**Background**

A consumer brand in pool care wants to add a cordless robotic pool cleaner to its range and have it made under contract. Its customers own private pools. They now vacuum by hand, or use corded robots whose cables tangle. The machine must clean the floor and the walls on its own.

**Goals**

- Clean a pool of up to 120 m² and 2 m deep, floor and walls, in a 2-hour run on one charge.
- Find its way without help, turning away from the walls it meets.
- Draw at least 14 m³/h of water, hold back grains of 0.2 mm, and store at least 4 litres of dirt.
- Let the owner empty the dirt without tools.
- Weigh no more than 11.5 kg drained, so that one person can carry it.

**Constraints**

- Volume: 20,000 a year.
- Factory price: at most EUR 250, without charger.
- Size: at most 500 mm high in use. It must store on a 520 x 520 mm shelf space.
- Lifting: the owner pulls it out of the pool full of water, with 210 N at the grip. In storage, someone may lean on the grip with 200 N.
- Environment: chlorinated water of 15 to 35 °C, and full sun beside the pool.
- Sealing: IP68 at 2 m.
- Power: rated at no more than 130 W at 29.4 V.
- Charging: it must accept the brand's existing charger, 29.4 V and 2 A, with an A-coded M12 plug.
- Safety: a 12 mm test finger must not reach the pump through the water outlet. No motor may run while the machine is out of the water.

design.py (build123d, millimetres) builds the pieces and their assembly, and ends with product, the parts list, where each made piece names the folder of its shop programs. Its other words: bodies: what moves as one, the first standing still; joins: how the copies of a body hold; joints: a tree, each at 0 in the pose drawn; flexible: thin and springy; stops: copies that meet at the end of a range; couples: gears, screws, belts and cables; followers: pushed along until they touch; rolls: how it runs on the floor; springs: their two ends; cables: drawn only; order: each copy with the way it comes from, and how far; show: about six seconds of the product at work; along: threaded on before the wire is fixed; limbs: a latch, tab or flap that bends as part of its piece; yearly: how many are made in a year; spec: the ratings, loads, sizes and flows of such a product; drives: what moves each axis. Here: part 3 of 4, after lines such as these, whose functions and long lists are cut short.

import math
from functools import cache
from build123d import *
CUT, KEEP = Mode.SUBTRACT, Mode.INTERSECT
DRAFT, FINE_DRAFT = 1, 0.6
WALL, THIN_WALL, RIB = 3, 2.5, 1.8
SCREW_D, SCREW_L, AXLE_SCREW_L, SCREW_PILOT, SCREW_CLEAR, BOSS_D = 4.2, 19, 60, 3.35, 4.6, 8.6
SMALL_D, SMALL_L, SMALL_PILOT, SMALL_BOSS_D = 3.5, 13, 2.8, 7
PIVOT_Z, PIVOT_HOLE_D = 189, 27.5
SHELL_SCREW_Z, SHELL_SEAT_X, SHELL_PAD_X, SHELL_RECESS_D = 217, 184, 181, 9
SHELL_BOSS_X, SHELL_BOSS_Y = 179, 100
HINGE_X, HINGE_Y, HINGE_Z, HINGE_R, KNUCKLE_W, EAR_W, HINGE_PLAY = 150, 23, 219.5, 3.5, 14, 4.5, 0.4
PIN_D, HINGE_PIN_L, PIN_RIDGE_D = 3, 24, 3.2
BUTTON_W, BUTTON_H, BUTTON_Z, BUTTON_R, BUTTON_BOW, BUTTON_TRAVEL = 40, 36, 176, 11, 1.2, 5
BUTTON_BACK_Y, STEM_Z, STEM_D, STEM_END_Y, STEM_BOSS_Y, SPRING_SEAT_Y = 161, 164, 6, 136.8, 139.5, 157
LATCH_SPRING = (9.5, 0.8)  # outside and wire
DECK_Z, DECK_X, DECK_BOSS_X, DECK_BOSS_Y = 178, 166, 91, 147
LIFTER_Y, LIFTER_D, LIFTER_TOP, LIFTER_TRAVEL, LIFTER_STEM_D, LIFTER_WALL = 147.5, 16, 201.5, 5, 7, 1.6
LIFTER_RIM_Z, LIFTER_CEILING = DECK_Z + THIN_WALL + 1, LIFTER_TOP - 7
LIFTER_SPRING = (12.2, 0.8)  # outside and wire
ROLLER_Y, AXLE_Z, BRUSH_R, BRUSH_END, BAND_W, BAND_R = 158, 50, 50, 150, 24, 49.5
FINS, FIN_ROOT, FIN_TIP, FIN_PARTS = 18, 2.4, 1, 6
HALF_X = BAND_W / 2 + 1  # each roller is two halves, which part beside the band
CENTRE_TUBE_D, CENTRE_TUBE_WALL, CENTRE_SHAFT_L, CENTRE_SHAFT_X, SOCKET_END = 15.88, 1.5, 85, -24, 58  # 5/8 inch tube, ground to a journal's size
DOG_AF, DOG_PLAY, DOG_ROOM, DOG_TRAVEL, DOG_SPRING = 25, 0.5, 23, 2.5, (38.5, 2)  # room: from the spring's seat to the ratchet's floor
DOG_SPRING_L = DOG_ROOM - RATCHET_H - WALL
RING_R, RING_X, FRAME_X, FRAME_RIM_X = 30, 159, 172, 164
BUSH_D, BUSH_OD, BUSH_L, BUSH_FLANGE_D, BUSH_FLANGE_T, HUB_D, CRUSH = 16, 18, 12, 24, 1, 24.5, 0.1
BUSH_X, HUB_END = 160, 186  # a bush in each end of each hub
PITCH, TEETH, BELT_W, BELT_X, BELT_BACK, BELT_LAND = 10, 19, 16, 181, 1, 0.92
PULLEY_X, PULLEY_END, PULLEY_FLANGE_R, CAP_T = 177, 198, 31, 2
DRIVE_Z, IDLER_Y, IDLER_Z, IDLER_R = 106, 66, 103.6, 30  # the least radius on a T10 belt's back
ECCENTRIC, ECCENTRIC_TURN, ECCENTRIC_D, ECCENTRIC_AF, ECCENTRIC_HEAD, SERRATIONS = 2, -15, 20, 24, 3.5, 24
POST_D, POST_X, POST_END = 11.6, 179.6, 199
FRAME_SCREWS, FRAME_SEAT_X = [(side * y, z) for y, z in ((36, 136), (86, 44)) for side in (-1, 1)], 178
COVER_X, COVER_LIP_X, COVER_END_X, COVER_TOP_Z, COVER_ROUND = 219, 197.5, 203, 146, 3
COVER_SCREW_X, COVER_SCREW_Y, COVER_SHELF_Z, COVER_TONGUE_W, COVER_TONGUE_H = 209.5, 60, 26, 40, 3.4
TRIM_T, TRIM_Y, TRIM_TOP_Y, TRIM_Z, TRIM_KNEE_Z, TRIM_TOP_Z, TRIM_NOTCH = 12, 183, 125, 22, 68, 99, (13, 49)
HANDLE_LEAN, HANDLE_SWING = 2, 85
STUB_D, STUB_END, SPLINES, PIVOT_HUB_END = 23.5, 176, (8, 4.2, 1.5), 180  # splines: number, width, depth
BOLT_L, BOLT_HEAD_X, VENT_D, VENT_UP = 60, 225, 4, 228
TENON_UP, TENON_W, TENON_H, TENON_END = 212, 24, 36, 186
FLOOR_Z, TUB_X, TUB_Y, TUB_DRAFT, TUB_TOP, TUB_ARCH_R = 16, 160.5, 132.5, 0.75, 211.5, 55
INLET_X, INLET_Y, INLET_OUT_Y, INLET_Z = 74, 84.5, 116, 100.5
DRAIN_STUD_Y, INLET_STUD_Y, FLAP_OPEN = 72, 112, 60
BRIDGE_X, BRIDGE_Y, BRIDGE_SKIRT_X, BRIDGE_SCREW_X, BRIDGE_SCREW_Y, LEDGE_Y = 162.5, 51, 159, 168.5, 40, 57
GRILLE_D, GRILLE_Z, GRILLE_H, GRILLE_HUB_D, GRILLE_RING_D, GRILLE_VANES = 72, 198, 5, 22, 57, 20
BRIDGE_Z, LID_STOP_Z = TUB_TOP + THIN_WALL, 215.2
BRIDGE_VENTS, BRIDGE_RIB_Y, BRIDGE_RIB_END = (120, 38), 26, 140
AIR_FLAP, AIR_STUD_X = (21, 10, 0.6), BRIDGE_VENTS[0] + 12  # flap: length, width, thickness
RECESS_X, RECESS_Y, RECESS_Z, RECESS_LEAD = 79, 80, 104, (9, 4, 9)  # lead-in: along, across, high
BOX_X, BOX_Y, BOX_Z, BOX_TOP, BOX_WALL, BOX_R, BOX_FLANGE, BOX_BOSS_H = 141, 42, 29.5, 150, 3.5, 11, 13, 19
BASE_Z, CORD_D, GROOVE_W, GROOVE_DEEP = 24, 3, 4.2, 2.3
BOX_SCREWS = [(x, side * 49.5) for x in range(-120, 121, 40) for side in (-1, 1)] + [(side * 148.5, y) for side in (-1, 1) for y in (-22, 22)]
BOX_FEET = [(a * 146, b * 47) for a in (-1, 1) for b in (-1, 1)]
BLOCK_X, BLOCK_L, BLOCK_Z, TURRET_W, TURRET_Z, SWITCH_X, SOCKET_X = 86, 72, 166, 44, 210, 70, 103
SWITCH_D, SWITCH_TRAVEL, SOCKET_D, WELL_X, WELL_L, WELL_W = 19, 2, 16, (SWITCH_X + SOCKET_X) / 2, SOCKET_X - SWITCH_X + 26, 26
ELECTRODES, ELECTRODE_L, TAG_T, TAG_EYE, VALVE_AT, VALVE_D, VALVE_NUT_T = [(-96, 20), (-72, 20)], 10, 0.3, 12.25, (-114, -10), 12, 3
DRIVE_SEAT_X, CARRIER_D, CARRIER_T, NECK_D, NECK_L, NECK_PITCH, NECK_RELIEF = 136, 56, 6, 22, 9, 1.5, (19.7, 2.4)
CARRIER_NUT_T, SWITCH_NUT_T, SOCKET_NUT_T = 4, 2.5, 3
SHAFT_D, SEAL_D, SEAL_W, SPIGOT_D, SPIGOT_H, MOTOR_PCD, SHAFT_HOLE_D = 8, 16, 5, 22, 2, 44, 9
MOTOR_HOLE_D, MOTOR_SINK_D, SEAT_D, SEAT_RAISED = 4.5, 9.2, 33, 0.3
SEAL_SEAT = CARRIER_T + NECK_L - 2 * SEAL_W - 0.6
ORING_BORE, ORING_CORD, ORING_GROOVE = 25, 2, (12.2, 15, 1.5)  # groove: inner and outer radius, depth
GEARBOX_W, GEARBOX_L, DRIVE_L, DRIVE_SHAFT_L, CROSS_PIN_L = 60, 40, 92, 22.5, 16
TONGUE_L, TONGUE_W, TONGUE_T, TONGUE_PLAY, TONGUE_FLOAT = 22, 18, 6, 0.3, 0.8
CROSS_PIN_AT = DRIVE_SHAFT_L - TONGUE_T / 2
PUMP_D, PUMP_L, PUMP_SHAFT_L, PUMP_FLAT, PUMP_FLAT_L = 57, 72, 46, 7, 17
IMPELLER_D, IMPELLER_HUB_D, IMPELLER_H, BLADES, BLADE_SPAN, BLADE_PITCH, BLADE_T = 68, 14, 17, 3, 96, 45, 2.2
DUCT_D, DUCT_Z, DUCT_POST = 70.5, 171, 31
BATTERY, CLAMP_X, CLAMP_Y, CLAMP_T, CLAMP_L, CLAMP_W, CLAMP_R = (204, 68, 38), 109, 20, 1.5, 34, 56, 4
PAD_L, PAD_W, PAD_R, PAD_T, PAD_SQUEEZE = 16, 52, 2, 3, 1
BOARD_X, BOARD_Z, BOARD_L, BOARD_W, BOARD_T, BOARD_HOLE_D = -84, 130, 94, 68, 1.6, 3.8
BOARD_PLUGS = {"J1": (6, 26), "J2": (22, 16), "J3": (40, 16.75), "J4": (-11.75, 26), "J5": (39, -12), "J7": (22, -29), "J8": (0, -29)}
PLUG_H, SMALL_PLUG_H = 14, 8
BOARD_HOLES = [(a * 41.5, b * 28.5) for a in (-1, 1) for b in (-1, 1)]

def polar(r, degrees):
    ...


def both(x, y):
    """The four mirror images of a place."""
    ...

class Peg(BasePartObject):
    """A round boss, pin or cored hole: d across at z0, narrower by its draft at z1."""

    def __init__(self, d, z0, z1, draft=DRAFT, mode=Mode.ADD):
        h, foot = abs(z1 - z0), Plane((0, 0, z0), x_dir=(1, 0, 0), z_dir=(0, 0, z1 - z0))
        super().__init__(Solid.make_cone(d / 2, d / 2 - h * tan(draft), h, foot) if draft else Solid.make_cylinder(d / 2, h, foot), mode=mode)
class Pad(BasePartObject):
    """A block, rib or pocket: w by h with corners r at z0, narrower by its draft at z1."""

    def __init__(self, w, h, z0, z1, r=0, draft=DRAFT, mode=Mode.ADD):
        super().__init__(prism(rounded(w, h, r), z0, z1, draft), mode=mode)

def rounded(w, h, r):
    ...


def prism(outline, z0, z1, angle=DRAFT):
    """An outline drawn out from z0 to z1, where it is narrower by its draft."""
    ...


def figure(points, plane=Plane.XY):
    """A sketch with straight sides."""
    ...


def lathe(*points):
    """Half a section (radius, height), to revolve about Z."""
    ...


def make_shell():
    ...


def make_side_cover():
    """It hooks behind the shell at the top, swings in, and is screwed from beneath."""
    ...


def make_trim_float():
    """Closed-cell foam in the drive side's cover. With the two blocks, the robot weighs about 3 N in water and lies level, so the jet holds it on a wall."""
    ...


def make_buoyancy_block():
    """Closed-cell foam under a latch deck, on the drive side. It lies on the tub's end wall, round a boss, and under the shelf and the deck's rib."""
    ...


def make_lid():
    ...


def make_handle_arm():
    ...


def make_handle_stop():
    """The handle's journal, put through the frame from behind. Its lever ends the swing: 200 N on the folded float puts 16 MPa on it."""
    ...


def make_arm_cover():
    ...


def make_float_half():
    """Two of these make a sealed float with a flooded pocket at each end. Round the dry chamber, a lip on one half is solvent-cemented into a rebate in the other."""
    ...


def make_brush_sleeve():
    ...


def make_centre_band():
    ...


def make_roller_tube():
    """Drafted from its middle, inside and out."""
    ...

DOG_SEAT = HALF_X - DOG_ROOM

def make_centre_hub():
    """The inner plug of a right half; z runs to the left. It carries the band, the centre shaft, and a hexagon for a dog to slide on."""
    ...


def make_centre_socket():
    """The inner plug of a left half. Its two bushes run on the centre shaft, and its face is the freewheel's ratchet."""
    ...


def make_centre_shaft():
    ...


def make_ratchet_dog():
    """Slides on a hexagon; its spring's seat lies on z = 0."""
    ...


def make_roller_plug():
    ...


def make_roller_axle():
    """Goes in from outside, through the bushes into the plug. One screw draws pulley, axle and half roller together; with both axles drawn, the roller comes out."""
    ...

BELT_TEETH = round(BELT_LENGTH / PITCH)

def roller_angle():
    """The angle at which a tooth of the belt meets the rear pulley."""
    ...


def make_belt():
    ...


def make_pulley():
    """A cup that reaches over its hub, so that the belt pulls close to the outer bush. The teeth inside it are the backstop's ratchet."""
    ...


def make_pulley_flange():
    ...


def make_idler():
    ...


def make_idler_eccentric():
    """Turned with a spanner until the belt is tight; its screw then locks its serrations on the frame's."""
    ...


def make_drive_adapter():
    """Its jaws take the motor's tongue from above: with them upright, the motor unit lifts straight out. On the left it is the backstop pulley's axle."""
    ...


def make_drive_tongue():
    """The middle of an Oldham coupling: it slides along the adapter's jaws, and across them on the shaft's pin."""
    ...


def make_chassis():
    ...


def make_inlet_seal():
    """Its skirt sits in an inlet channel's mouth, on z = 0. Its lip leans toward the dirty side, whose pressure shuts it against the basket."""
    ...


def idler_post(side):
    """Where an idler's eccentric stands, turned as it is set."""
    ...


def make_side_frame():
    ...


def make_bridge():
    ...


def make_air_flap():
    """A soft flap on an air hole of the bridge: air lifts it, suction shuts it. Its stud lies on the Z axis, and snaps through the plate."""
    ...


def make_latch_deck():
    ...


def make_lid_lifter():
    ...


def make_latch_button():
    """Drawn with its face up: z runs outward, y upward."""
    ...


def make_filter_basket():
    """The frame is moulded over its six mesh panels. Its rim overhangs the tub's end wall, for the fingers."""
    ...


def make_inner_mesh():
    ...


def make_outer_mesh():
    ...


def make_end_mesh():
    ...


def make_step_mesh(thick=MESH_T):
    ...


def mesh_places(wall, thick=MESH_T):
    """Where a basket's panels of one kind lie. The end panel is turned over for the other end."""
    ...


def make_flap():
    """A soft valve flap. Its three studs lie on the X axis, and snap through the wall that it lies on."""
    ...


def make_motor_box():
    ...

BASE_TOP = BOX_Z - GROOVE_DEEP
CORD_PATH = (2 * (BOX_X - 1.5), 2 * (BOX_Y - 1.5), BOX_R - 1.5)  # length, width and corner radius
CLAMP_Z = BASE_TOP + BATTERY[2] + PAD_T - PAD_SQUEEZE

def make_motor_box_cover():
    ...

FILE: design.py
def make_seal_carrier():
    top, (relief_d, relief_w), (groove_in, groove_out, groove_deep) = CARRIER_T + NECK_L, NECK_RELIEF, ORING_GROOVE
    r, bore, flange = NECK_D / 2, SEAL_D / 2, CARRIER_T - SEAT_RAISED
    with BuildPart() as carrier:
        revolve(lathe((SPIGOT_D / 2 + 0.05, 0.3), (SPIGOT_D / 2 + 0.35, 0), (CARRIER_D / 2, 0), (CARRIER_D / 2, flange), (SEAT_D / 2 + 2 * SEAT_RAISED, flange), (SEAT_D / 2, CARRIER_T), (groove_out, CARRIER_T), (groove_out, CARRIER_T - groove_deep), (groove_in, CARRIER_T - groove_deep),
                      (groove_in, CARRIER_T), (relief_d / 2, CARRIER_T), (relief_d / 2, CARRIER_T + relief_w), (r, CARRIER_T + relief_w), (r, top - 1), (r - 1, top), (bore + 0.4, top), (bore, top - 0.4),
                      (bore, SEAL_SEAT), (SHAFT_HOLE_D / 2, SEAL_SEAT), (SHAFT_HOLE_D / 2, SPIGOT_H + 0.3), (SPIGOT_D / 2 + 0.05, SPIGOT_H + 0.3)), Axis.Z)
        with Locations((0, 0, flange)):
            with PolarLocations(MOTOR_PCD / 2, 4, 45):
                CounterSinkHole(MOTOR_HOLE_D / 2, MOTOR_SINK_D / 2, counter_sink_angle=90)  # for ISO 10642 M4
    return carrier.part


def blade_height(angle):
    return 2.4 + angle / 360 * BLADE_PITCH


def blade_section(angle):
    """A blade's section on a radius."""
    z, r = blade_height(angle), IMPELLER_D / 2 + 2
    plane = Plane((0, 0, 0), x_dir=(*polar(1, angle), 0), z_dir=(*polar(1, angle - 90), 0))
    return figure([(3, z - BLADE_T / 2 - 0.3), (r, z - BLADE_T / 2 + 0.3), (r, z + BLADE_T / 2 - 0.3), (3, z + BLADE_T / 2 + 0.3)], plane)


def make_impeller():
    floor = IMPELLER_H - WALL
    with BuildPart() as blade:
        loft([blade_section(BLADE_SPAN * k / 8) for k in range(9)])
        with BuildSketch():
            with BuildLine():
                ends = polar(IMPELLER_D / 2, 1), polar(IMPELLER_D / 2, BLADE_SPAN - 1)
                ThreePointArc(ends[0], polar(IMPELLER_D / 2, BLADE_SPAN / 2), ends[1])
                Polyline(ends[1], (0, 0), ends[0])
            make_face()
            fillet(vertices().filter_by(lambda v: v.X or v.Y), 9)
        extrude(amount=IMPELLER_H + 2, dir=(0, 0, 1), mode=KEEP)
    with BuildSketch() as bore:  # for the shaft's flat
        Circle(SHAFT_D / 2 + 0.18)
        with Locations((PUMP_FLAT - SHAFT_D / 2 + 0.18, 0)):
            Rectangle(4, SHAFT_D, align=(Align.MIN, Align.CENTER), mode=CUT)
    with BuildPart() as impeller:
        Peg(IMPELLER_HUB_D, 0, IMPELLER_H, FINE_DRAFT)
        with PolarLocations(0, BLADES):
            add(blade.part)
        add(prism(bore.sketch, 0, floor, FINE_DRAFT), mode=CUT)
        Peg(SHAFT_D + 1.2, 0, 0.5, 45, CUT)
        Peg(4.4, floor, IMPELLER_H, 0, CUT)
    return impeller.part


def make_outlet_duct():
    r, top = DUCT_D / 2, GRILLE_Z - 1.4
    with BuildPart() as duct:
        with PolarLocations(DUCT_POST * 2 ** 0.5 - 2, 4, 45):
            Pad(15, 11, DUCT_Z, DUCT_Z + THIN_WALL, 5)
        revolve(lathe((0, DUCT_Z), (r + 5, DUCT_Z), (r + 5, DUCT_Z + THIN_WALL), (r + 2.9, DUCT_Z + THIN_WALL), (r + 2.4, top), (0, top)), Axis.Z)
        revolve(lathe((0, DUCT_Z), (r + 2.2, DUCT_Z), (r + 0.8, DUCT_Z + 0.8), (r + 0.2, DUCT_Z + 2.4), (r - 0.1, top), (0, top)), Axis.Z, mode=CUT)
        with Locations(*both(DUCT_POST, DUCT_POST)):
            Peg(SCREW_CLEAR, DUCT_Z, DUCT_Z + THIN_WALL, 0, CUT)
    return duct.part


CLAMP_HOLE_X = CLAMP_L / 2 - 8


def make_battery_clamp():
    with BuildPart() as clamp:
        with BuildSketch():
            RectangleRounded(CLAMP_L, CLAMP_W, CLAMP_R)
            with Locations((CLAMP_HOLE_X, -CLAMP_Y), (CLAMP_HOLE_X, CLAMP_Y)):
                Circle(SCREW_CLEAR / 2, mode=CUT)
        extrude(amount=CLAMP_T)
    return clamp.part


def make_battery_pad():
    with BuildPart() as pad:
        with BuildSketch():
            RectangleRounded(PAD_L, PAD_W, PAD_R)
        extrude(amount=PAD_T)
    return pad.part


def make_controller_board():
    with BuildPart() as board:
        with BuildSketch():
            Rectangle(BOARD_L, BOARD_W)
            with Locations(*BOARD_HOLES):
                Circle(BOARD_HOLE_D / 2, mode=CUT)
        extrude(amount=BOARD_T)
    return board.part


LATCH_SPRING_L = SPRING_SEAT_Y - STEM_BOSS_Y
LIFTER_SPRING_L = LIFTER_CEILING - DECK_Z - THIN_WALL


def tube(outer, inner, length):
    with BuildPart() as ring:
        Peg(outer, 0, length, 0)
        Peg(inner, 0, length, 0, CUT)
    return ring.part


def make_latch_spring():
    return tube(LATCH_SPRING[0], LATCH_SPRING[0] - 2 * LATCH_SPRING[1], LATCH_SPRING_L)


def make_lifter_spring():
    return tube(LIFTER_SPRING[0], LIFTER_SPRING[0] - 2 * LIFTER_SPRING[1], LIFTER_SPRING_L)


def make_dog_spring():
    return tube(DOG_SPRING[0], DOG_SPRING[0] - 2 * DOG_SPRING[1], DOG_SPRING_L)


# ---------------------------------------------------------------- Bought parts

def pan_screw(d, length, pointed=True):
    head, high = (1.9 * d, 0.83 * d) if pointed else (1.9 * d, 0.75 * d)
    tip = [(0, -length), (0.1 * d, -length), (d / 2, 0.8 * d - length)] if pointed else [(0, -length), (0.39 * d, -length), (d / 2, 0.12 * d - length)]
    with BuildPart() as screw:
        revolve(lathe(*tip, (d / 2, 0), (head / 2, 0), (head / 2, 0.55 * high), (0.33 * head, high), (0, high)), Axis.Z)
        with PolarLocations(0, 2, angular_range=180):
            Pad(d, 0.2 * d, high, 0.35 * high, draft=0, mode=CUT)
    return screw.part


def make_screw():
    return pan_screw(SCREW_D, SCREW_L)


def make_axle_screw():
    return pan_screw(SCREW_D, AXLE_SCREW_L)


def make_small_screw():
    return pan_screw(SMALL_D, SMALL_L)


def make_float_screw():
    return pan_screw(5, 10, False)


def make_impeller_screw():
    return pan_screw(4, 12, False)


def make_electrode():
    return pan_screw(4, ELECTRODE_L, False)


def make_motor_screw():
    with BuildPart() as screw:
        revolve(lathe((0, -12), (1.6, -12), (2, -11.6), (2, -2.48), (4.48, 0), (0, 0)), Axis.Z)
        with BuildSketch():
            RegularPolygon(1.25, 6, major_radius=False)
        extrude(amount=-1.5, mode=CUT)
    return screw.part


def nut(d, af, height):
    with BuildPart() as part:
        with BuildSketch():
            RegularPolygon(af / 2, 6, major_radius=False)
            if d:
                Circle(d / 2, mode=CUT)
        extrude(amount=height)
    return part.part


def make_pivot_bolt():
    with BuildPart() as bolt:
        revolve(lathe((0, -BOLT_L), (2.4, -BOLT_L), (3, 0.6 - BOLT_L), (3, 0), (5, 0), (5, 5.4), (4.5, 6), (0, 6)), Axis.Z)
        with Locations((0, 0, 2.7)):
            add(nut(0, 5, 3.3), mode=CUT)
    return bolt.part


def make_pivot_nut():
    with BuildPart() as part:
        add(nut(6, 10, 5.2))
        with Locations((0, 0, 5.2)):
            add(tube(9, 6, 1.8))
    return part.part


def make_float_nut():
    return nut(5, 8, 4.7)


def make_carrier_nut():
    return nut(NECK_D, 27, CARRIER_NUT_T)


def make_switch_nut():
    return nut(SWITCH_D, 22, SWITCH_NUT_T)


def make_socket_nut():
    return nut(SOCKET_D, 19, SOCKET_NUT_T)


def make_electrode_nut():
    return nut(4, 7, 3.2)


def make_valve_nut():
    return nut(VALVE_D, 15, VALVE_NUT_T)


def make_solder_tag():
    with BuildPart() as tag:
        with BuildSketch():
            Circle(3.5)
            SlotCenterPoint((TAG_EYE / 2, 0), (TAG_EYE, 0), 3.5)
            Circle(2.15, mode=CUT)
            with Locations((TAG_EYE, 0)):
                Circle(0.8, mode=CUT)
        extrude(amount=TAG_T)
    return tag.part


def make_relief_valve():
    with BuildPart() as valve:
        add(nut(0, 17, 4))
        Peg(15, 4, 8, 0)
        Peg(VALVE_D, 0, -10, 0)
        Peg(6, -10, -2, 0, CUT)
    return valve.part


def make_washer():
    return tube(9, 4.3, 0.8)


def make_hinge_pin():
    r, length = PIN_D / 2, HINGE_PIN_L
    with BuildPart() as pin:
        revolve(lathe((0, 0), (r - 0.3, 0), (r, 0.3), (r, length - 0.3), (r - 0.3, length), (0, length)), Axis.Z)
        with PolarLocations(PIN_RIDGE_D / 2 - 0.4, 3):  # the ridges of its three grooves bite into the knuckle
            Peg(0.8, length / 3, 2 * length / 3, 0)
    return pin.part


def make_cross_pin():
    """Pressed through the shaft, and captive between the adapter's jaws."""
    with BuildPart() as pin:
        Peg(PIN_D, 0, CROSS_PIN_L, 0)
        chamfer(pin.edges().filter_by(GeomType.CIRCLE), 0.3)
    return pin.part


def make_bush():
    r, end = BUSH_OD / 2, BUSH_L - BUSH_FLANGE_T
    with BuildPart() as bush:
        revolve(lathe((BUSH_D / 2 + 0.5, -BUSH_FLANGE_T), (BUSH_FLANGE_D / 2, -BUSH_FLANGE_T), (BUSH_FLANGE_D / 2, 0), (r, 0), (r, end - 0.8), (r - 0.4, end), (BUSH_D / 2, end), (BUSH_D / 2, 0.5 - BUSH_FLANGE_T)), Axis.Z)
    return bush.part


def make_shaft_seal():
    r, out = SHAFT_D / 2, SEAL_D / 2
    with BuildPart() as seal:
        revolve(lathe((r + 1, 0), (out - 0.3, 0), (out, 0.5), (out, SEAL_W), (out - 1, SEAL_W), (out - 1, 1.4), (r + 1.8, 1.4), (r + 1.8, SEAL_W - 0.3), (r + 1, SEAL_W - 0.3), (r, 3.6), (r + 1, 1.4)), Axis.Z)
    return seal.part


def make_carrier_o_ring():
    with BuildPart() as ring:
        Torus((ORING_BORE + ORING_CORD) / 2, ORING_CORD / 2)
    return ring.part


def make_box_seal():
    l, w, r = CORD_PATH
    with BuildPart() as seal:
        with BuildSketch(Plane.XZ):
            with Locations((l / 2, 0)):
                Circle(CORD_D / 2)
        sweep(path=rounded(l, w, r).wire())
    return seal.part


def motor_face():
    """What the two motors' front faces share: four tapped holes, and the bore of the shaft."""
    with BuildPart() as holes:
        Peg(SHAFT_D + 0.1, SPIGOT_H, -20, 0)
        with PolarLocations(MOTOR_PCD / 2, 4, 45):
            Peg(4, 0, -10, 0)
    return holes.part


def make_drive_motor():
    with BuildPart() as motor:
        Pad(GEARBOX_W, GEARBOX_W, 0, -GEARBOX_L, 5, 0)
        Peg(GEARBOX_W - 2, -GEARBOX_L, 7 - DRIVE_L, 0)
        Peg(34, 7 - DRIVE_L, -DRIVE_L, 0)  # Hall encoder
        Peg(SPIGOT_D, 0, SPIGOT_H, 0)
        add(motor_face(), mode=CUT)
    return motor.part


def make_drive_shaft():
    with BuildPart() as shaft:
        revolve(lathe((0, -19.9), (SHAFT_D / 2, -19.9), (SHAFT_D / 2, DRIVE_SHAFT_L - 1.2), (SHAFT_D / 2 - 0.7, DRIVE_SHAFT_L), (0, DRIVE_SHAFT_L)), Axis.Z)
        with Locations((0, 0, CROSS_PIN_AT)):
            Cylinder(PIN_D / 2, 2 * SHAFT_D, rotation=(0, 90, 0), mode=CUT)
    return shaft.part


def make_pump_motor():
    with BuildPart() as motor:
        Pad(PUMP_D, PUMP_D, 0, -8, 6, 0)
        Peg(PUMP_D, -8, -PUMP_L, 0)
        Peg(SPIGOT_D, 0, SPIGOT_H, 0)
        add(motor_face(), mode=CUT)
    return motor.part


def make_pump_shaft():
    with BuildPart() as shaft:
        revolve(lathe((0, -19.9), (SHAFT_D / 2, -19.9), (SHAFT_D / 2, PUMP_SHAFT_L - 0.6), (SHAFT_D / 2 - 0.4, PUMP_SHAFT_L), (0, PUMP_SHAFT_L)), Axis.Z)
        with Locations((PUMP_FLAT - SHAFT_D / 2 + 2, 0)):
            Pad(4, SHAFT_D, PUMP_SHAFT_L, PUMP_SHAFT_L - PUMP_FLAT_L, draft=0, mode=CUT)
        Peg(4, PUMP_SHAFT_L, PUMP_SHAFT_L - 12, 0, CUT)
    return shaft.part


def make_battery():
    with BuildPart() as pack:
        Box(*BATTERY, align=(Align.CENTER, Align.CENTER, Align.MIN))
        fillet(pack.edges().filter_by(Axis.Y), 6)
    return pack.part


def make_power_switch():
    with BuildPart() as switch:
        revolve(lathe((0, -28), (SWITCH_D / 2, -28), (SWITCH_D / 2, 0), (11, 0), (11, 1.4), (10, 2.2), (7.1, 2.2), (7.1, -4 - SWITCH_TRAVEL), (0, -4 - SWITCH_TRAVEL)), Axis.Z)
        with Locations((-4, 0), (4, 0), (0, -5), (0, 5)):  # contacts and lamp
            Pad(0.8, 2.8, -28, -34, draft=0)
    return switch.part


def make_switch_button():
    with BuildPart() as button:
        Peg(14, -4, 3.4, 0)
        chamfer(button.edges().sort_by(Axis.Z)[-1], 0.5)
    return button.part


def make_charging_socket():
    with BuildPart() as socket:
        Peg(SOCKET_D, 0, -15, 0)
        Peg(20, 0, 4, 0)
        Peg(12, 4, -5, 0, CUT)  # takes an M12 plug, A coded
        Peg(8.4, -5, 3, 0)
        with PolarLocations(2.75, 4, 45):
            Peg(1.1, 3, -4, 0, CUT)
            Peg(1.4, -15, -19, 0)
    return socket.part


def make_socket_cap():
    with BuildPart() as cap:
        Peg(18, 0, 6, 0)
        Pad(16, 3.6, 6, 17, 1.5, 2)  # a wing for finger and thumb, up to the top of the lids
        Peg(12, 0, -5, 0)
        Peg(9, -5, 0, 0, CUT)
    return cap.part


# ---------------------------------------------------------------- Places

FLIP = Rot(180, 0, 0)
RIGHT = Location(Plane.YZ)  # z runs outward, y upward
SIDES = Rot(0, 0, 180) * RIGHT, RIGHT
ENDS = [Rot(0, 0, 180), Location()]  # front, rear
HANDLE = Pos(0, 0, PIVOT_Z) * Rot(HANDLE_LEAN, 0, 0)
ARMS = [HANDLE * side for side in SIDES]
# The rollers stand with a tooth of each pulley in its belt and a fin on the floor.
ROLLER_TURN = min((roller_angle() + k * 360 / TEETH for k in range(TEETH)), key=lambda a: abs((a - 270 + 180 / FINS) % (360 / FINS) - 180 / FINS))
ROLLER_ENDS = [side * Pos(way * end * ROLLER_Y, AXLE_Z) * Rot(0, 0, ROLLER_TURN if way * end > 0 else 180 - ROLLER_TURN) for end in (-1, 1) for side, way in zip(SIDES, (-1, 1))]
TOP_AXLES = [side * Pos(0, DRIVE_Z) * Rot(0, 0, 90) for side in SIDES]
WHEELS = ROLLER_ENDS + TOP_AXLES
DRIVE_X, PUMP_Z = DRIVE_SEAT_X - CARRIER_T, BOX_TOP - BOX_WALL - CARRIER_T
MOTORS = DRIVE, PUMP = RIGHT * Pos(0, DRIVE_Z, DRIVE_X), Pos(0, 0, PUMP_Z)
IMPELLER_Z = PUMP_Z + PUMP_SHAFT_L + WALL - IMPELLER_H
BOARD = Pos(BOARD_X, 0, BOARD_Z) * FLIP
WASHER_T, FLOAT_NUT_X = 0.8, TENON_END - 2.05
LEFT_ENDS = ROLLER_ENDS[::2]
DOGS = [LEFT_ENDS[1] * Pos(0, 0, DOG_SEAT), SIDES[0] * Pos(0, DRIVE_Z, FRAME_X)]  # freewheel, backstop
POSTS = [side * idler_post(way) for side in SIDES for way in (-1, 1)]
CEILING = BOX_TOP - BOX_WALL


if __name__ == "__main__":
    chassis, shell, side_frame, side_cover, bridge, latch_deck = make_chassis(), make_shell(), make_side_frame(), make_side_cover(), make_bridge(), make_latch_deck()
    lid, latch_button, lid_lifter, latch_spring, lifter_spring = make_lid(), make_latch_button(), make_lid_lifter(), make_latch_spring(), make_lifter_spring()
    handle_arm, arm_cover, float_half, handle_stop = make_handle_arm(), make_arm_cover(), make_float_half(), make_handle_stop()
    trim_float, buoyancy_block, inlet_seal, idler_eccentric, air_flap = make_trim_float(), make_buoyancy_block(), make_inlet_seal(), make_idler_eccentric(), make_air_flap()
    centre_hub, centre_socket, centre_shaft, ratchet_dog, dog_spring = make_centre_hub(), make_centre_socket(), make_centre_shaft(), make_ratchet_dog(), make_dog_spring()
    roller_tube, roller_plug, roller_axle, brush_sleeve, centre_band = make_roller_tube(), make_roller_plug(), make_roller_axle(), make_brush_sleeve(), make_centre_band()
    pulley, pulley_flange, idler, drive_adapter, belt, bush = make_pulley(), make_pulley_flange(), make_idler(), make_drive_adapter(), make_belt(), make_bush()
    filter_basket, flap, inner_mesh, outer_mesh, end_mesh, step_mesh = make_filter_basket(), make_flap(), make_inner_mesh(), make_outer_mesh(), make_end_mesh(), make_step_mesh()
    motor_box, motor_box_cover, box_seal, seal_carrier, carrier_nut = make_motor_box(), make_motor_box_cover(), make_box_seal(), make_seal_carrier(), make_carrier_nut()
    shaft_seal, carrier_o_ring, impeller, outlet_duct = make_shaft_seal(), make_carrier_o_ring(), make_impeller(), make_outlet_duct()
    drive_motor, drive_shaft, drive_tongue, cross_pin, pump_motor, pump_shaft = make_drive_motor(), make_drive_shaft(), make_drive_tongue(), make_cross_pin(), make_pump_motor(), make_pump_shaft()
    battery, battery_clamp, battery_pad, controller_board = make_battery(), make_battery_clamp(), make_battery_pad(), make_controller_board()
    power_switch, switch_button, switch_nut = make_power_switch(), make_switch_button(), make_switch_nut()
    charging_socket, socket_nut, socket_cap = make_charging_socket(), make_socket_nut(), make_socket_cap()
    electrode, solder_tag, electrode_nut, relief_valve, valve_nut = make_electrode(), make_solder_tag(), make_electrode_nut(), make_relief_valve(), make_valve_nut()
    screw, axle_screw, small_screw = make_screw(), make_axle_screw(), make_small_screw()
    motor_screw, impeller_screw, washer = make_motor_screw(), make_impeller_screw(), make_washer()
    pivot_bolt, pivot_nut, float_screw, float_nut, hinge_pin = make_pivot_bolt(), make_pivot_nut(), make_float_screw(), make_float_nut(), make_hinge_pin()

    assembly = Compound(children=[
        Location() * chassis,  # Chassis-1
        *[end * Pos(0, DRAIN_STUD_Y, FLOOR_Z) * Rot(0, 180, 0) * flap for end in ENDS],  # Drain flap
        *[end * Pos(0, (INLET_Y + INLET_OUT_Y) / 2, INLET_Z) * inlet_seal for end in ENDS],  # Inlet seal
        *[Pos(DECK_BOSS_X, 0) * end * buoyancy_block for end in ENDS],  # Buoyancy block
        *[side * side_frame for side in SIDES],  # Side frame
        *[side * Pos(*place, FRAME_SEAT_X + WALL) * screw for side in SIDES for place in FRAME_SCREWS],  # Frame screw
        *[wheel * place * bush for place in (Pos(0, 0, BUSH_X), Pos(0, 0, HUB_END) * FLIP) for wheel in WHEELS],  # Axle bush
        Location() * shell,  # Shell-1
        *[Pos(x, y, DECK_Z - WALL) * FLIP * screw for x, y in both(SHELL_BOSS_X, SHELL_BOSS_Y)],  # Shell screw
        *[side * Pos(0, SHELL_SCREW_Z, SHELL_SEAT_X) * screw for side in SIDES],  # Side screw
        *[side * side_cover for side in SIDES],  # Side cover
        RIGHT * Pos(0, 0, COVER_X - THIN_WALL - TRIM_T) * trim_float,  # Trim float-1
        *[side * Pos(way * COVER_SCREW_Y, COVER_SHELF_Z - 2, COVER_SCREW_X) * Rot(90, 0, 0) * screw for side in SIDES for way in (-1, 1)],  # Cover screw
        Location() * bridge,  # Bridge-1
        *[Pos(x, y, BRIDGE_Z) * screw for x, y in both(BRIDGE_SCREW_X, BRIDGE_SCREW_Y)],  # Bridge screw
        *[Pos(x, y, BRIDGE_Z) * Rot(0, 0, 90 - math.copysign(90, x)) * air_flap for x, y in both(AIR_STUD_X, BRIDGE_VENTS[1])],  # Air flap

        *[end * lid for end in ENDS],  # Lid
        *[end * RIGHT * Pos(HINGE_Y, HINGE_Z, x - HINGE_PIN_L / 2) * hinge_pin for end in ENDS for x in (-HINGE_X, HINGE_X)],  # Hinge pin
        *[end * latch_deck for end in ENDS],  # Latch deck
        *[end * Pos(x, DECK_BOSS_Y, DECK_Z + THIN_WALL) * screw for end in ENDS for x in (-DECK_BOSS_X, DECK_BOSS_X)],  # Deck screw
        *[end * Rot(0, 0, 90) * RIGHT * latch_button for end in ENDS],  # Latch button
        *[end * Pos(0, SPRING_SEAT_Y, STEM_Z) * Rot(90, 0, 0) * latch_spring for end in ENDS],  # Latch spring
        *[end * Pos(0, LIFTER_Y) * lid_lifter for end in ENDS],  # Lid lifter
        *[end * Pos(0, LIFTER_Y, DECK_Z + THIN_WALL) * lifter_spring for end in ENDS],  # Lifter spring
        *[end * Pos(0, LIFTER_Y, DECK_Z - LIFTER_TRAVEL - WASHER_T) * washer for end in ENDS],  # Lifter washer
        *[end * Pos(0, LIFTER_Y, DECK_Z - LIFTER_TRAVEL - WASHER_T) * FLIP * small_screw for end in ENDS],  # Lifter screw

        *[end * filter_basket for end in ENDS],  # Filter basket
        *[end * place * inner_mesh for end in ENDS for place in mesh_places("inner")],  # Inner mesh
        *[end * place * outer_mesh for end in ENDS for place in mesh_places("outer")],  # Outer mesh
        *[end * place * end_mesh for end in ENDS for place in mesh_places("end")],  # End mesh
        *[end * place * step_mesh for end in ENDS for place in mesh_places("step")],  # Step mesh
        *[end * Pos(0, INLET_STUD_Y, RECESS_Z + WALL) * flap for end in ENDS],  # Inlet flap

        *[arm * handle_arm for arm in ARMS],  # Handle arm
        *[arm * arm_cover for arm in ARMS],  # Arm cover
        *[HANDLE * end * Rot(90, 0, 0) * float_half for end in ENDS],  # Float half
        *[arm * Pos(0, TENON_UP, TENON_END + THIN_WALL) * float_screw for arm in ARMS],  # Float screw, nylon patch
        *[arm * Pos(0, TENON_UP, FLOAT_NUT_X) * FLIP * float_nut for arm in ARMS],  # Float nut
        *[arm * handle_stop for arm in ARMS],  # Handle stop
        *[arm * Pos(0, 0, BOLT_HEAD_X) * pivot_bolt for arm in ARMS],  # Pivot bolt
        *[arm * Pos(0, 0, STUB_END - WALL) * FLIP * pivot_nut for arm in ARMS],  # Pivot nut

        *[end * roller_tube for end in ROLLER_ENDS],  # Roller tube
        *[end * centre_hub for end in LEFT_ENDS],  # Centre hub
        *[end * centre_band for end in LEFT_ENDS],  # Centre band
        *[end * Pos(0, 0, CENTRE_SHAFT_X) * centre_shaft for end in LEFT_ENDS],  # Centre shaft
        *[end * centre_socket for end in LEFT_ENDS],  # Centre socket
        *[end * place * bush for end in LEFT_ENDS for place in (Pos(0, 0, HALF_X), Pos(0, 0, SOCKET_END) * FLIP)],  # Centre bush
        *[place * ratchet_dog for place in DOGS],  # Ratchet dog
        *[place * dog_spring for place in DOGS],  # Dog spring
        *[end * brush_sleeve for end in ROLLER_ENDS],  # Brush sleeve
        *[end * roller_plug for end in ROLLER_ENDS],  # Roller plug
        *[end * roller_axle for end in ROLLER_ENDS],  # Roller axle
        *[axle * drive_adapter for axle in TOP_AXLES],  # Drive adapter
        *[wheel * pulley for wheel in WHEELS],  # Pulley
        *[wheel * pulley_flange for wheel in WHEELS],  # Pulley flange
        *[end * Pos(0, 0, PULLEY_END + CAP_T) * axle_screw for end in ROLLER_ENDS],  # Axle screw
        *[axle * Pos(0, 0, PULLEY_END + CAP_T) * screw for axle in TOP_AXLES],  # Pulley screw
        *[side * Pos(y, IDLER_Z) * idler for side in SIDES for y in (-IDLER_Y, IDLER_Y)],  # Idler
        *[post * idler_eccentric for post in POSTS],  # Idler eccentric
        *[post * Pos(0, 0, POST_END + ECCENTRIC_HEAD) * screw for post in POSTS],  # Idler screw
        *[side * belt for side in SIDES],  # Belt

        Location() * motor_box,  # Motor box-1
        Location() * motor_box_cover,  # Motor box cover-1
        Pos(0, 0, BASE_TOP + GROOVE_DEEP / 2) * box_seal,  # Box seal-1
        *[Pos(x, y, BASE_Z) * FLIP * screw for x, y in BOX_SCREWS],  # Box screw
        *[Pos(x, y, BASE_Z - WALL) * FLIP * screw for x, y in BOX_FEET],  # Foot screw
        *[motor * seal_carrier for motor in MOTORS],  # Seal carrier
        *[motor * Pos(0, 0, SEAL_SEAT + k * SEAL_W) * shaft_seal for motor in MOTORS for k in range(2)],  # Shaft seal
        *[motor * Pos(0, 0, CARRIER_T - ORING_GROOVE[2] / 2) * carrier_o_ring for motor in MOTORS],  # Carrier O-ring
        *[motor * Pos(0, 0, CARRIER_T + BOX_WALL) * carrier_nut for motor in MOTORS],  # Carrier nut, thread lock
        *[motor * Pos(*polar(MOTOR_PCD / 2, a), CARRIER_T - SEAT_RAISED - 0.12) * motor_screw for motor in MOTORS for a in range(45, 360, 90)],  # Motor screw, thread lock
        DRIVE * drive_motor,  # Drive motor-1
        DRIVE * drive_shaft,  # Drive shaft-1
        DRIVE * Rot(0, 0, 90) * Pos(0, 0, DRIVE_SHAFT_L - TONGUE_T) * drive_tongue,  # Drive tongue-1
        Pos(DRIVE_X + CROSS_PIN_AT, CROSS_PIN_L / 2, DRIVE_Z) * Rot(90, 0, 0) * cross_pin,  # Cross pin-1
        PUMP * pump_motor,  # Pump motor-1
        PUMP * pump_shaft,  # Pump shaft-1
        Pos(0, 0, IMPELLER_Z) * impeller,  # Impeller-1
        Pos(0, 0, IMPELLER_Z + IMPELLER_H) * washer,  # Impeller washer-1
        Pos(0, 0, IMPELLER_Z + IMPELLER_H + WASHER_T) * impeller_screw,  # Impeller screw, thread lock-1
        Location() * outlet_duct,  # Outlet duct-1
        *[Pos(x, y, DUCT_Z + THIN_WALL) * screw for x, y in both(DUCT_POST, DUCT_POST)],  # Duct screw
        Pos(0, 0, BASE_TOP) * battery,  # Battery-1

        *[end * Pos(CLAMP_X - CLAMP_HOLE_X, 0, CLAMP_Z) * battery_clamp for end in ENDS],  # Battery clamp
        *[end * Pos(CLAMP_X - CLAMP_HOLE_X - (CLAMP_L - PAD_L) / 2, 0, CLAMP_Z - PAD_T) * battery_pad for end in ENDS],  # Battery pad
        *[Pos(x, y, CLAMP_Z + CLAMP_T) * screw for x, y in both(CLAMP_X, CLAMP_Y)],  # Clamp screw
        BOARD * controller_board,  # Controller board-1
        *[BOARD * Pos(x, y, BOARD_T) * small_screw for x, y in BOARD_HOLES],  # Board screw
        Pos(SWITCH_X, 0, TURRET_Z) * power_switch,  # Power switch-1
        Pos(SWITCH_X, 0, TURRET_Z) * switch_button,  # Switch button-1
        Pos(SWITCH_X, 0, TURRET_Z - BOX_WALL - SWITCH_NUT_T) * switch_nut,  # Switch nut-1
        Pos(SOCKET_X, 0, TURRET_Z) * charging_socket,  # Charging socket-1
        Pos(SOCKET_X, 0, TURRET_Z - BOX_WALL - SOCKET_NUT_T) * socket_nut,  # Socket nut-1
        Pos(SOCKET_X, 0, TURRET_Z + 4) * socket_cap,  # Socket cap-1
        *[Pos(x, y, BOX_TOP) * electrode for x, y in ELECTRODES],  # Electrode
        *[Pos(x, y, CEILING - TAG_T) * Rot(0, 0, 90) * solder_tag for x, y in ELECTRODES],  # Solder tag
        *[Pos(x, y, CEILING - TAG_T) * FLIP * electrode_nut for x, y in ELECTRODES],  # Electrode nut
        Pos(*VALVE_AT, BOX_TOP) * relief_valve,  # Relief valve-1
        Pos(*VALVE_AT, CEILING - VALVE_NUT_T) * valve_nut,  # Valve nut-1
    ])


# ---------------------------------------------------------------- The product

def copies(name, *numbers):
    return [f"{name}-{n}" for n in numbers]


def every(name, count):
    return copies(name, *range(1, count + 1))


def made(name, material, finish):
    return {name: {"folder": name.lower().replace(" ", "_"), "material": material, "finish": finish}}


def thread(male, d, pitch, z0, z1, x=0, y=0):
    return {"male": male, "d": d, "pitch": pitch, "from": [x, y, z0], "to": [x, y, z1]}


def put(names, way=None, travel=40, **more):
    names = [names] if isinstance(names, str) else names
    return {"put": names, **({"from": way, "travel": travel} if way else {}), **more}


def hinge(name, at, axis, on="chassis", **more):
    return {"name": name, "type": "hinge", "on": on, "moves": name, "at": at, "axis": axis, **more}


def slide(name, at, axis, travel, **more):
    return {"name": name, "type": "slide", "on": "chassis", "moves": name, "at": at, "axis": axis, "range": travel, **more}


def lead(d, finish, *points):
    """A cable inside the motor box."""
    ways = [[round(v, 2) for v in (Vector(b) - Vector(a)).normalized()] for a, b in zip([points[0], *points], [*points[1:], points[-1]])]
    return {"d": d, "finish": finish, "through": [["chassis", list(point), way] for point, way in zip(points, ways)]}


def plug(name, high=PLUG_H, aside=0):
    """The end of a cable in one of the board's sockets."""
    x, y = BOARD_PLUGS[name]
    return [(BOARD_X + x + aside, -y, BOARD_Z - BOARD_T - drop) for drop in (high + 6, high)]


BLUE, WHITE, GREY, BLACK = "#0a9fd6 plastic", "#e4e4e2 plastic", "#8e9093 plastic", "#161617 plastic"
UP, DOWN, ALONG_X = [0, 0, 1], [0, 0, -1], [1, 0, 0]
BY_END = [(1, "front", -1), (2, "rear", 1)]  # number of the copy, name, sign of y
BY_SIDE = [(1, "left", -1), (2, "right", 1)]  # number of the copy, name, sign of x
IDLERS = [(1, "left rear idler", -1, 1), (2, "left front idler", -1, -1), (3, "right front idler", 1, -1), (4, "right rear idler", 1, 1)]
GEARMOTOR = "DC gear motor 24 V 20 W, 100:1, 32 rpm, 3 N m, ball bearings, stainless shaft, Hall encoder"
DRIVE_PEAK = 4.8  # N m, at the 1.36 A to which the H-bridge holds the motor
PUMP_MOTOR = "brushless motor 57 mm, 24 V 80 W, 2800 rpm, 0.2 N m, ball bearings, stainless shaft, built-in driver"
SWITCH = "sealed latching push switch 19 mm, IP68, 36 V 10 A, stainless, with O-ring and 2 V ring LED"
SOCKET = "sealed charging socket M12, IP68, 60 V 4 A, stainless, with O-ring and winged cap"
MOTOR_THREADS = [thread(False, 4, 0.7, 0, -10, *polar(MOTOR_PCD / 2, a)) for a in range(45, 360, 90)]
A4 = {"material": "stainless steel 316", "finish": "stainless steel"}
BUSH = {"bought": "flanged plain bush, UHMW-PE, 16 x 18 x 12, flange 24", "material": "HDPE", "finish": WHITE, "grams": 0.8}


def wheel_set(*numbers):
    return [*copies("Pulley", *numbers), *copies("Pulley flange", *numbers)]


def half_roller(k):
    return [*wheel_set(k), *[f"{piece}-{k}" for piece in ("Roller tube", "Brush sleeve", "Roller plug", "Roller axle", "Axle screw")]]


def meshes(n):
    return [f"Inner mesh-{n}", f"Outer mesh-{n}", *copies("End mesh", 2 * n - 1, 2 * n), *copies("Step mesh", 2 * n - 1, 2 * n)]


def motor_steps(n, name, way):
    """A motor gets its seal carrier on the bench."""
    return {"group": name.lower(), "steps": [
        {"group": f"carrier {n}", "steps": [put(f"Seal carrier-{n}"), put(f"Shaft seal-{2 * n - 1}", way), put(f"Shaft seal-{2 * n}", way), put(f"Carrier O-ring-{n}", way)]},
        put([f"{name} motor-1", f"{name} shaft-1"]), put(f"@carrier {n}", way, 60), put(copies("Motor screw, thread lock", *range(4 * n - 3, 4 * n + 1)), way)]}


MOTOR_UNIT = [
    put("Motor box-1"),
    put(["Power switch-1", "Switch button-1"], UP), put("Switch nut-1", DOWN, 200), put(["Charging socket-1", "Socket cap-1"], UP), put("Socket nut-1", DOWN, 200),
    put(every("Electrode", 2), UP), put(every("Solder tag", 2), DOWN, 130), put(every("Electrode nut", 2), DOWN, 130), put("Relief valve-1", UP), put("Valve nut-1", DOWN, 130),
    motor_steps(1, "Drive", ALONG_X), put("@drive", path=[[-35, 0, 0], [0, 0, -130]]), put("Carrier nut, thread lock-1", ALONG_X), put("Drive tongue-1", ALONG_X), put("Cross pin-1", [0, 1, 0], 60),
    motor_steps(2, "Pump", UP), put("@pump", DOWN, 180), put("Carrier nut, thread lock-2", UP, 60),
    put("Controller board-1", DOWN, 120), put(every("Board screw", 4), DOWN, 120),
    {"group": "battery tray", "steps": [
        put("Motor box cover-1"), put("Battery-1", UP, 60),
        *[step for n in (1, 2) for step in ({"group": f"clamp {n}", "steps": [put(f"Battery clamp-{n}"), put(f"Battery pad-{n}", DOWN)]}, put(f"@clamp {n}", UP))],
        put(every("Clamp screw", 4), UP), put("Box seal-1", UP, 60)]},
    put("@battery tray", DOWN, 70), put(every("Box screw", len(BOX_SCREWS)), DOWN),
    put("Impeller-1", UP), put("Impeller washer-1", UP), put("Impeller screw, thread lock-1", UP), put("Outlet duct-1", UP), put(every("Duct screw", 4), UP, 50)]


def roller_steps(n, name):
    left, right, to_left = 2 * n - 1, 2 * n, [-1, 0, 0]
    freewheel = [put("Dog spring-1", to_left, 80), put("Ratchet dog-1", to_left, 80)] if name == "rear" else []
    return {"group": f"{name} roller", "steps": [
        put(f"Centre hub-{n}"), put(f"Centre shaft-{n}", to_left), put(f"Centre band-{n}", to_left, 80), *freewheel,
        put(f"Roller tube-{right}", ALONG_X), put(f"Brush sleeve-{right}", ALONG_X, 160), put(f"Roller plug-{right}", ALONG_X),
        {"group": f"left {name} half", "steps": [
            put(f"Centre socket-{n}"), put(f"Centre bush-{left}", ALONG_X), put(f"Centre bush-{right}", to_left),
            put(f"Roller tube-{left}", to_left, 60), put(f"Brush sleeve-{left}", to_left, 160), put(f"Roller plug-{left}", to_left)]},
        put(f"@left {name} half", to_left, 70)]}


def frame_steps(n, name, way):
    out, inward = [way, 0, 0], [-way, 0, 0]
    return [
        {"group": f"{name} frame", "steps": [
            put(f"Side frame-{n}"), put(copies("Axle bush", n, n + 2, n + 4), inward), put(copies("Axle bush", n + 6, n + 8, n + 10), out),
            put(f"Handle stop-{n}", inward), put(f"Pivot nut-{n}", inward)]},
        put(f"@{name} frame", out, 60), put(copies("Frame screw", *range(4 * n - 3, 4 * n + 1)), out, 50), put(f"Drive adapter-{n}", path=[[-way * 50, 0, 0], [0, 0, 130]])]


def latch_steps(n, name, way):
    return [
        put(f"Buoyancy block-{n}", [0, way, 0], 50), put(f"Latch spring-{n}", [0, way, 0]), put(f"Latch button-{n}", [0, way, 0]),
        {"group": f"{name} deck", "steps": [put(f"Latch deck-{n}"), put(f"Lifter spring-{n}", UP), put(f"Lid lifter-{n}", UP), put(f"Lifter washer-{n}", DOWN), put(f"Lifter screw-{n}", DOWN)]},
        put(f"@{name} deck", UP, 60), put(copies("Deck screw", 2 * n - 1, 2 * n), UP)]


def belt_steps(n, name, way):
    """The idlers go on with their eccentrics slack, and the belt is then set to 80 N."""
    out, wheels, idlers = [way, 0, 0], (n, n + 2, n + 4), (2 * n - 1, 2 * n)
    backstop = [put("Dog spring-2", out), put("Ratchet dog-2", out)] if name == "left" else []
    return [put(copies("Roller axle", n, n + 2), out, 60), *backstop, put(copies("Pulley", *wheels), out), put(f"Belt-{n}", out),
            put(copies("Idler", *idlers), out), put(copies("Idler eccentric", *idlers), out), put(copies("Pulley flange", *wheels), out),
            put([*copies("Axle screw", n, n + 2), f"Pulley screw-{n}", *copies("Idler screw", *idlers)], out, 70)]


def cover_steps(n, cover, way):
    swing = {"at": [way * (COVER_X + 3), 0, COVER_TOP_Z - 6], "axis": [0, -way, 0], "angle": 10}
    return [put(cover, [way, 0, 0], 50, turn=swing), put(copies("Cover screw", 2 * n - 1, 2 * n), DOWN)]


def basket_steps(n, name, way):
    return [
        {"group": f"{name} basket", "steps": [put(f"Filter basket-{n}"), *[put(mesh, UP, 200) for mesh in meshes(n)], put(f"Inlet flap-{n}", UP, 130)]},
        put(f"@{name} basket", UP, 190), put(f"Lid-{n}", UP, 50, aside={f"Latch button-{n}": [0, -way * BUTTON_TRAVEL, 0]}),
        *[put(f"Hinge pin-{2 * n - k}", [(1 - 2 * k) * way, 0, 0], 80) for k in (0, 1)]]  # each is pressed in from the side, flush with the lid's outer ear


ACROSS = list(HANDLE.y_axis.direction)
ORDER = [
    put("Chassis-1"), put(every("Drain flap", 2), DOWN), put(every("Inlet seal", 2), UP, 120),
    *[step for side in BY_SIDE for step in frame_steps(*side)],
    *[step for end in BY_END for step in latch_steps(*end)],
    # For service, bridge and motor unit come out again through the shell's top.
    {"group": "motor unit", "steps": MOTOR_UNIT}, put("@motor unit", UP, 220), put(every("Foot screw", 4), DOWN),
    {"group": "bridge", "steps": [put("Bridge-1"), put(every("Air flap", 4), UP)]}, put("@bridge", UP), put(every("Bridge screw", 4), UP),
    *[step for end in BY_END for step in basket_steps(*end)],
    put("Shell-1", UP, 160, aside={f"Latch button-{n}": [0, -way * BUTTON_TRAVEL, 0] for n, name, way in BY_END}),
    put(every("Shell screw", 4), DOWN, 30), *[put(f"Side screw-{n}", [way, 0, 0]) for n, name, way in BY_SIDE],
    *[step for n, name, way in BY_END for step in (roller_steps(n, name), put(f"@{name} roller", [0, way, 0], 110))],
    *[step for side in BY_SIDE for step in belt_steps(*side)],
    *cover_steps(1, "Side cover-1", -1), {"group": "right cover", "steps": [put("Side cover-2"), put("Trim float-1", [-1, 0, 0])]}, *cover_steps(2, "@right cover", 1),
    {"group": "float", "steps": [put("Float half-1"), put(every("Float nut", 2), [-v for v in ACROSS]), put("Float half-2", [-v for v in ACROSS])]},
    put("Handle arm-2", ALONG_X, 80), put("@float", [-1, 0, 0], 40), put("Handle arm-1", [-1, 0, 0], 80),
    *[step for n, name, way in BY_SIDE for step in (
        put(f"Float screw, nylon patch-{n}", [way, 0, 0], 60), put(f"Arm cover-{n}", [way, 0, 0]), put(f"Pivot bolt-{n}", [way, 0, 0], 80))]]

product = {
    "name": "Cordless robotic pool cleaner",
    "yearly": 20000,
    "pieces": {
        **made("Chassis", "ABS", BLACK), **made("Shell", "ASA", WHITE), **made("Side frame", "ABS", WHITE), **made("Side cover", "ASA", BLUE),
        **made("Bridge", "ASA", "#c4c6c8 plastic"), **made("Lid", "ASA", BLUE), **made("Latch deck", "ABS", WHITE),
        **made("Latch button", "acetal (POM)", BLUE), **made("Lid lifter", "acetal (POM)", WHITE),  # the buttons in a UV-stabilised grade
        **made("Latch spring", "stainless steel 316", "stainless steel"), **made("Lifter spring", "stainless steel 316", "stainless steel"),
        **made("Dog spring", "stainless steel 316", "stainless steel"),
        **made("Handle arm", "ASA", BLUE), **made("Arm cover", "ASA", BLUE), **made("Float half", "ASA", WHITE), **made("Handle stop", "acetal (POM)", BLACK),
        **made("Filter basket", "PP", WHITE), **made("Inner mesh", "fabric", WHITE), **made("Outer mesh", "fabric", WHITE),
        **made("End mesh", "fabric", WHITE), **made("Step mesh", "fabric", WHITE),
        "Inlet flap": {"folder": "flap", "material": "TPE", "finish": GREY}, "Drain flap": {"folder": "flap", "material": "TPE", "finish": BLACK}, **made("Inlet seal", "TPE", GREY), **made("Air flap", "TPE", GREY),
        **made("Roller tube", "ABS", BLACK), **made("Roller plug", "ABS", BLACK), **made("Roller axle", "acetal (POM)", WHITE),
        **made("Centre hub", "ABS", BLACK), **made("Centre socket", "ABS", BLACK), "Centre shaft": {"folder": "centre_shaft", **A4},
        **made("Ratchet dog", "HDPE", WHITE), **made("Idler eccentric", "ABS", BLACK),
        **made("Brush sleeve", "TPE", BLACK), **made("Centre band", "TPE", GREY),
        **made("Pulley", "acetal (POM)", BLACK), **made("Pulley flange", "acetal (POM)", BLACK), **made("Idler", "acetal (POM)", WHITE), **made("Drive adapter", "acetal (POM)", WHITE),
        **made("Drive tongue", "sintered stainless steel", "stainless steel"),
        **made("Trim float", "foam", BLACK), **made("Buoyancy block", "foam", BLACK),  # closed-cell polyethylene
        **made("Motor box", "PP-GF30", BLACK), **made("Motor box cover", "PP-GF30", BLACK), **made("Impeller", "PP-GF30", BLACK), **made("Outlet duct", "ABS", BLACK),
        "Seal carrier": {"folder": "seal_carrier", **A4,
                         "threads": [thread(True, NECK_D, NECK_PITCH, CARRIER_T + NECK_RELIEF[1], CARRIER_T + NECK_L)]},
        **made("Battery clamp", "stainless steel 304", "stainless steel"), **made("Battery pad", "foam", BLACK), **made("Controller board", "FR4", "green"),
        "Drive motor": {"bought": GEARMOTOR, "finish": "zinc steel", "grams": 900, "threads": MOTOR_THREADS},
        "Drive shaft": {"bought": GEARMOTOR, **A4, "grams": 18},
        "Pump motor": {"bought": PUMP_MOTOR, "finish": "black paint", "grams": 750, "threads": MOTOR_THREADS},
        "Pump shaft": {"bought": PUMP_MOTOR, **A4, "grams": 24, "threads": [thread(False, 4, 0.7, PUMP_SHAFT_L, PUMP_SHAFT_L - 12)]},
        "Battery": {"bought": "lithium-ion pack 7S3P 18650, 25.9 V 9.0 Ah 233 Wh, 10 A, with protection board and thermistor", "finish": "#2456a8 plastic", "grams": 1100},
        "Power switch": {"bought": SWITCH, **A4, "grams": 22, "threads": [thread(True, SWITCH_D, 1, 0, -18)]},
        "Switch button": {"bought": SWITCH, **A4, "grams": 3},
        "Switch nut": {"bought": "panel nut M19x1", **A4, "grams": 3, "threads": [thread(False, SWITCH_D, 1, 0, SWITCH_NUT_T)]},
        "Charging socket": {"bought": SOCKET, **A4, "grams": 16, "threads": [thread(True, SOCKET_D, 1.5, 0, -12), thread(False, 12, 1, 4, -5)]},
        "Socket nut": {"bought": "panel nut M16x1.5", **A4, "grams": 3, "threads": [thread(False, SOCKET_D, 1.5, 0, SOCKET_NUT_T)]},
        "Socket cap": {"bought": SOCKET, "material": "PA6", "finish": "#c4c6c8 plastic", "grams": 2, "threads": [thread(True, 12, 1, 0, -5)]},
        "Electrode": {"bought": "sealing screw M4x10, pan head with O-ring, A4", **A4, "grams": 2, "threads": [thread(True, 4, 0.7, 0, -ELECTRODE_L)]},
        "Solder tag": {"bought": "solder tag M4, straight", "material": "brass C260", "finish": "zinc steel", "grams": 0.15},
        "Relief valve": {"bought": "pressure relief valve M12x1.5 for battery housings, opens at 0.3 bar, IP68, with O-ring", "material": "PA6", "finish": BLACK, "grams": 3,
                         "threads": [thread(True, VALVE_D, 1.5, 0, -10)]},
        "Valve nut": {"bought": "panel nut M12x1.5", **A4, "grams": 2, "threads": [thread(False, VALVE_D, 1.5, 0, VALVE_NUT_T)]},
        "Carrier nut, thread lock": {"bought": "hex lock nut M22x1.5, 27 across flats, 4 high, A4", **A4, "grams": 8, "threads": [thread(False, NECK_D, NECK_PITCH, 0, CARRIER_NUT_T)]},
        "Belt": {"bought": f"timing belt 16 T10/{BELT_TEETH * PITCH}, polyurethane with aramid cords", "material": "TPU", "finish": "#e2bd0c plastic", "grams": 46, "flexible": True},
        "Axle bush": BUSH, "Centre bush": BUSH,
        "Shaft seal": {"bought": "radial shaft seal 8 x 16 x 5, NBR, stainless spring", "material": "rubber NBR", "finish": "black rubber", "grams": 1.2},
        "Carrier O-ring": {"bought": "ORING 25x2", "material": "rubber EPDM"},
        "Box seal": {"bought": "O-ring 220 x 3, EPDM", "material": "rubber EPDM", "finish": "black rubber", "grams": 6},
        **{f"{name} screw": {"bought": "TAPPING 4.2x19", **A4} for name in ("Frame", "Shell", "Side", "Bridge", "Deck", "Cover", "Pulley", "Idler", "Box", "Foot", "Duct", "Clamp")},
        **{name: {"bought": size, **A4} for name, size in {
            "Axle screw": "TAPPING 4.2x60", "Lifter screw": "TAPPING 3.5x13", "Board screw": "TAPPING 3.5x13",
            "Motor screw, thread lock": "ISO10642 M4x12", "Impeller screw, thread lock": "ISO7045 M4x12", "Float screw, nylon patch": "ISO7045 M5x10", "Float nut": "ISO4032 M5",
            "Pivot bolt": "ISO4762 M6x60", "Pivot nut": "ISO7040 M6", "Electrode nut": "ISO4032 M4", "Lifter washer": "ISO7089 M4", "Impeller washer": "ISO7089 M4"}.items()},
        "Hinge pin": {"bought": "centre grooved pin ISO 8742 3 x 24, A4", **A4, "grams": 1.3},
        "Cross pin": {"bought": "ISO2338 3x16", **A4}},
    "bodies": {
        "chassis": ["Chassis-1"],
        "switch": ["Switch button-1"],
        "drive": ["Drive shaft-1", "Drive tongue-1", "Cross pin-1", "Drive adapter-2", *wheel_set(6), "Pulley screw-2"],
        "far pulley": ["Drive adapter-1", *wheel_set(5), "Pulley screw-1"],
        **{f"right {name} roller": [*half_roller(2 * n), f"Centre hub-{n}", f"Centre shaft-{n}", f"Centre band-{n}"] for n, name, way in BY_END},
        **{f"left {name} roller": [*half_roller(2 * n - 1), f"Centre socket-{n}", *copies("Centre bush", 2 * n - 1, 2 * n)] for n, name, way in BY_END},
        "freewheel": ["Ratchet dog-1"], "backstop": ["Ratchet dog-2"],
        **{name: [f"Idler-{n}"] for n, name, x, y in IDLERS},
        "impeller": ["Pump shaft-1", "Impeller-1", "Impeller washer-1", "Impeller screw, thread lock-1"],
        "handle": [copy for name in ("Handle arm", "Arm cover", "Float half", "Float screw, nylon patch", "Float nut", "Handle stop", "Pivot bolt", "Pivot nut") for copy in every(name, 2)],
        **{f"{name} lid": [f"Lid-{n}"] for n, name, way in BY_END},
        **{f"{name} button": [f"Latch button-{n}"] for n, name, way in BY_END},
        **{f"{name} lifter": [f"Lid lifter-{n}", f"Lifter washer-{n}", f"Lifter screw-{n}"] for n, name, way in BY_END},
        **{f"{name} basket": [f"Filter basket-{n}", *meshes(n), f"Inlet flap-{n}"] for n, name, way in BY_END}},
    "joins": [
        *[[f"Axle bush-{k}", f"Side frame-{2 - k % 2}", "press"] for k in range(1, 13)],
        *[[f"Centre bush-{k}", f"Centre socket-{(k + 1) // 2}", "press"] for k in range(1, 5)],
        *[[f"Shaft seal-{k}", f"Seal carrier-{(k + 1) // 2}", "press"] for k in range(1, 5)],
        *[[f"Hinge pin-{k}", "Bridge-1", "press"] for k in range(1, 5)],
        *[[f"Air flap-{k}", "Bridge-1", "snap"] for k in range(1, 5)],
        *[[f"{piece}-{k}", f"Roller tube-{k}", how] for piece, how in (("Roller plug", "glue"), ("Brush sleeve", "press")) for k in range(1, 5)],
        ["Cross pin-1", "Drive shaft-1", "press"], ["Float half-1", "Float half-2", "glue"], ["Trim float-1", "Side cover-2", "glue"],
        *[join for n in (1, 2) for join in (
            [f"Centre hub-{n}", f"Roller tube-{2 * n}", "glue"], [f"Centre socket-{n}", f"Roller tube-{2 * n - 1}", "glue"], [f"Centre shaft-{n}", f"Centre hub-{n}", "glue"],
            [f"Centre band-{n}", f"Centre hub-{n}", "press"],
            [f"Arm cover-{n}", f"Handle arm-{n}", "snap"], [f"Drain flap-{n}", "Chassis-1", "snap"], [f"Inlet seal-{n}", "Chassis-1", "glue"], [f"Buoyancy block-{n}", "Chassis-1", "glue"],
            [f"Inlet flap-{n}", f"Filter basket-{n}", "snap"], [f"Battery pad-{n}", f"Battery clamp-{n}", "glue"], *[[f"Filter basket-{n}", mesh, "overmould"] for mesh in meshes(n)])]],
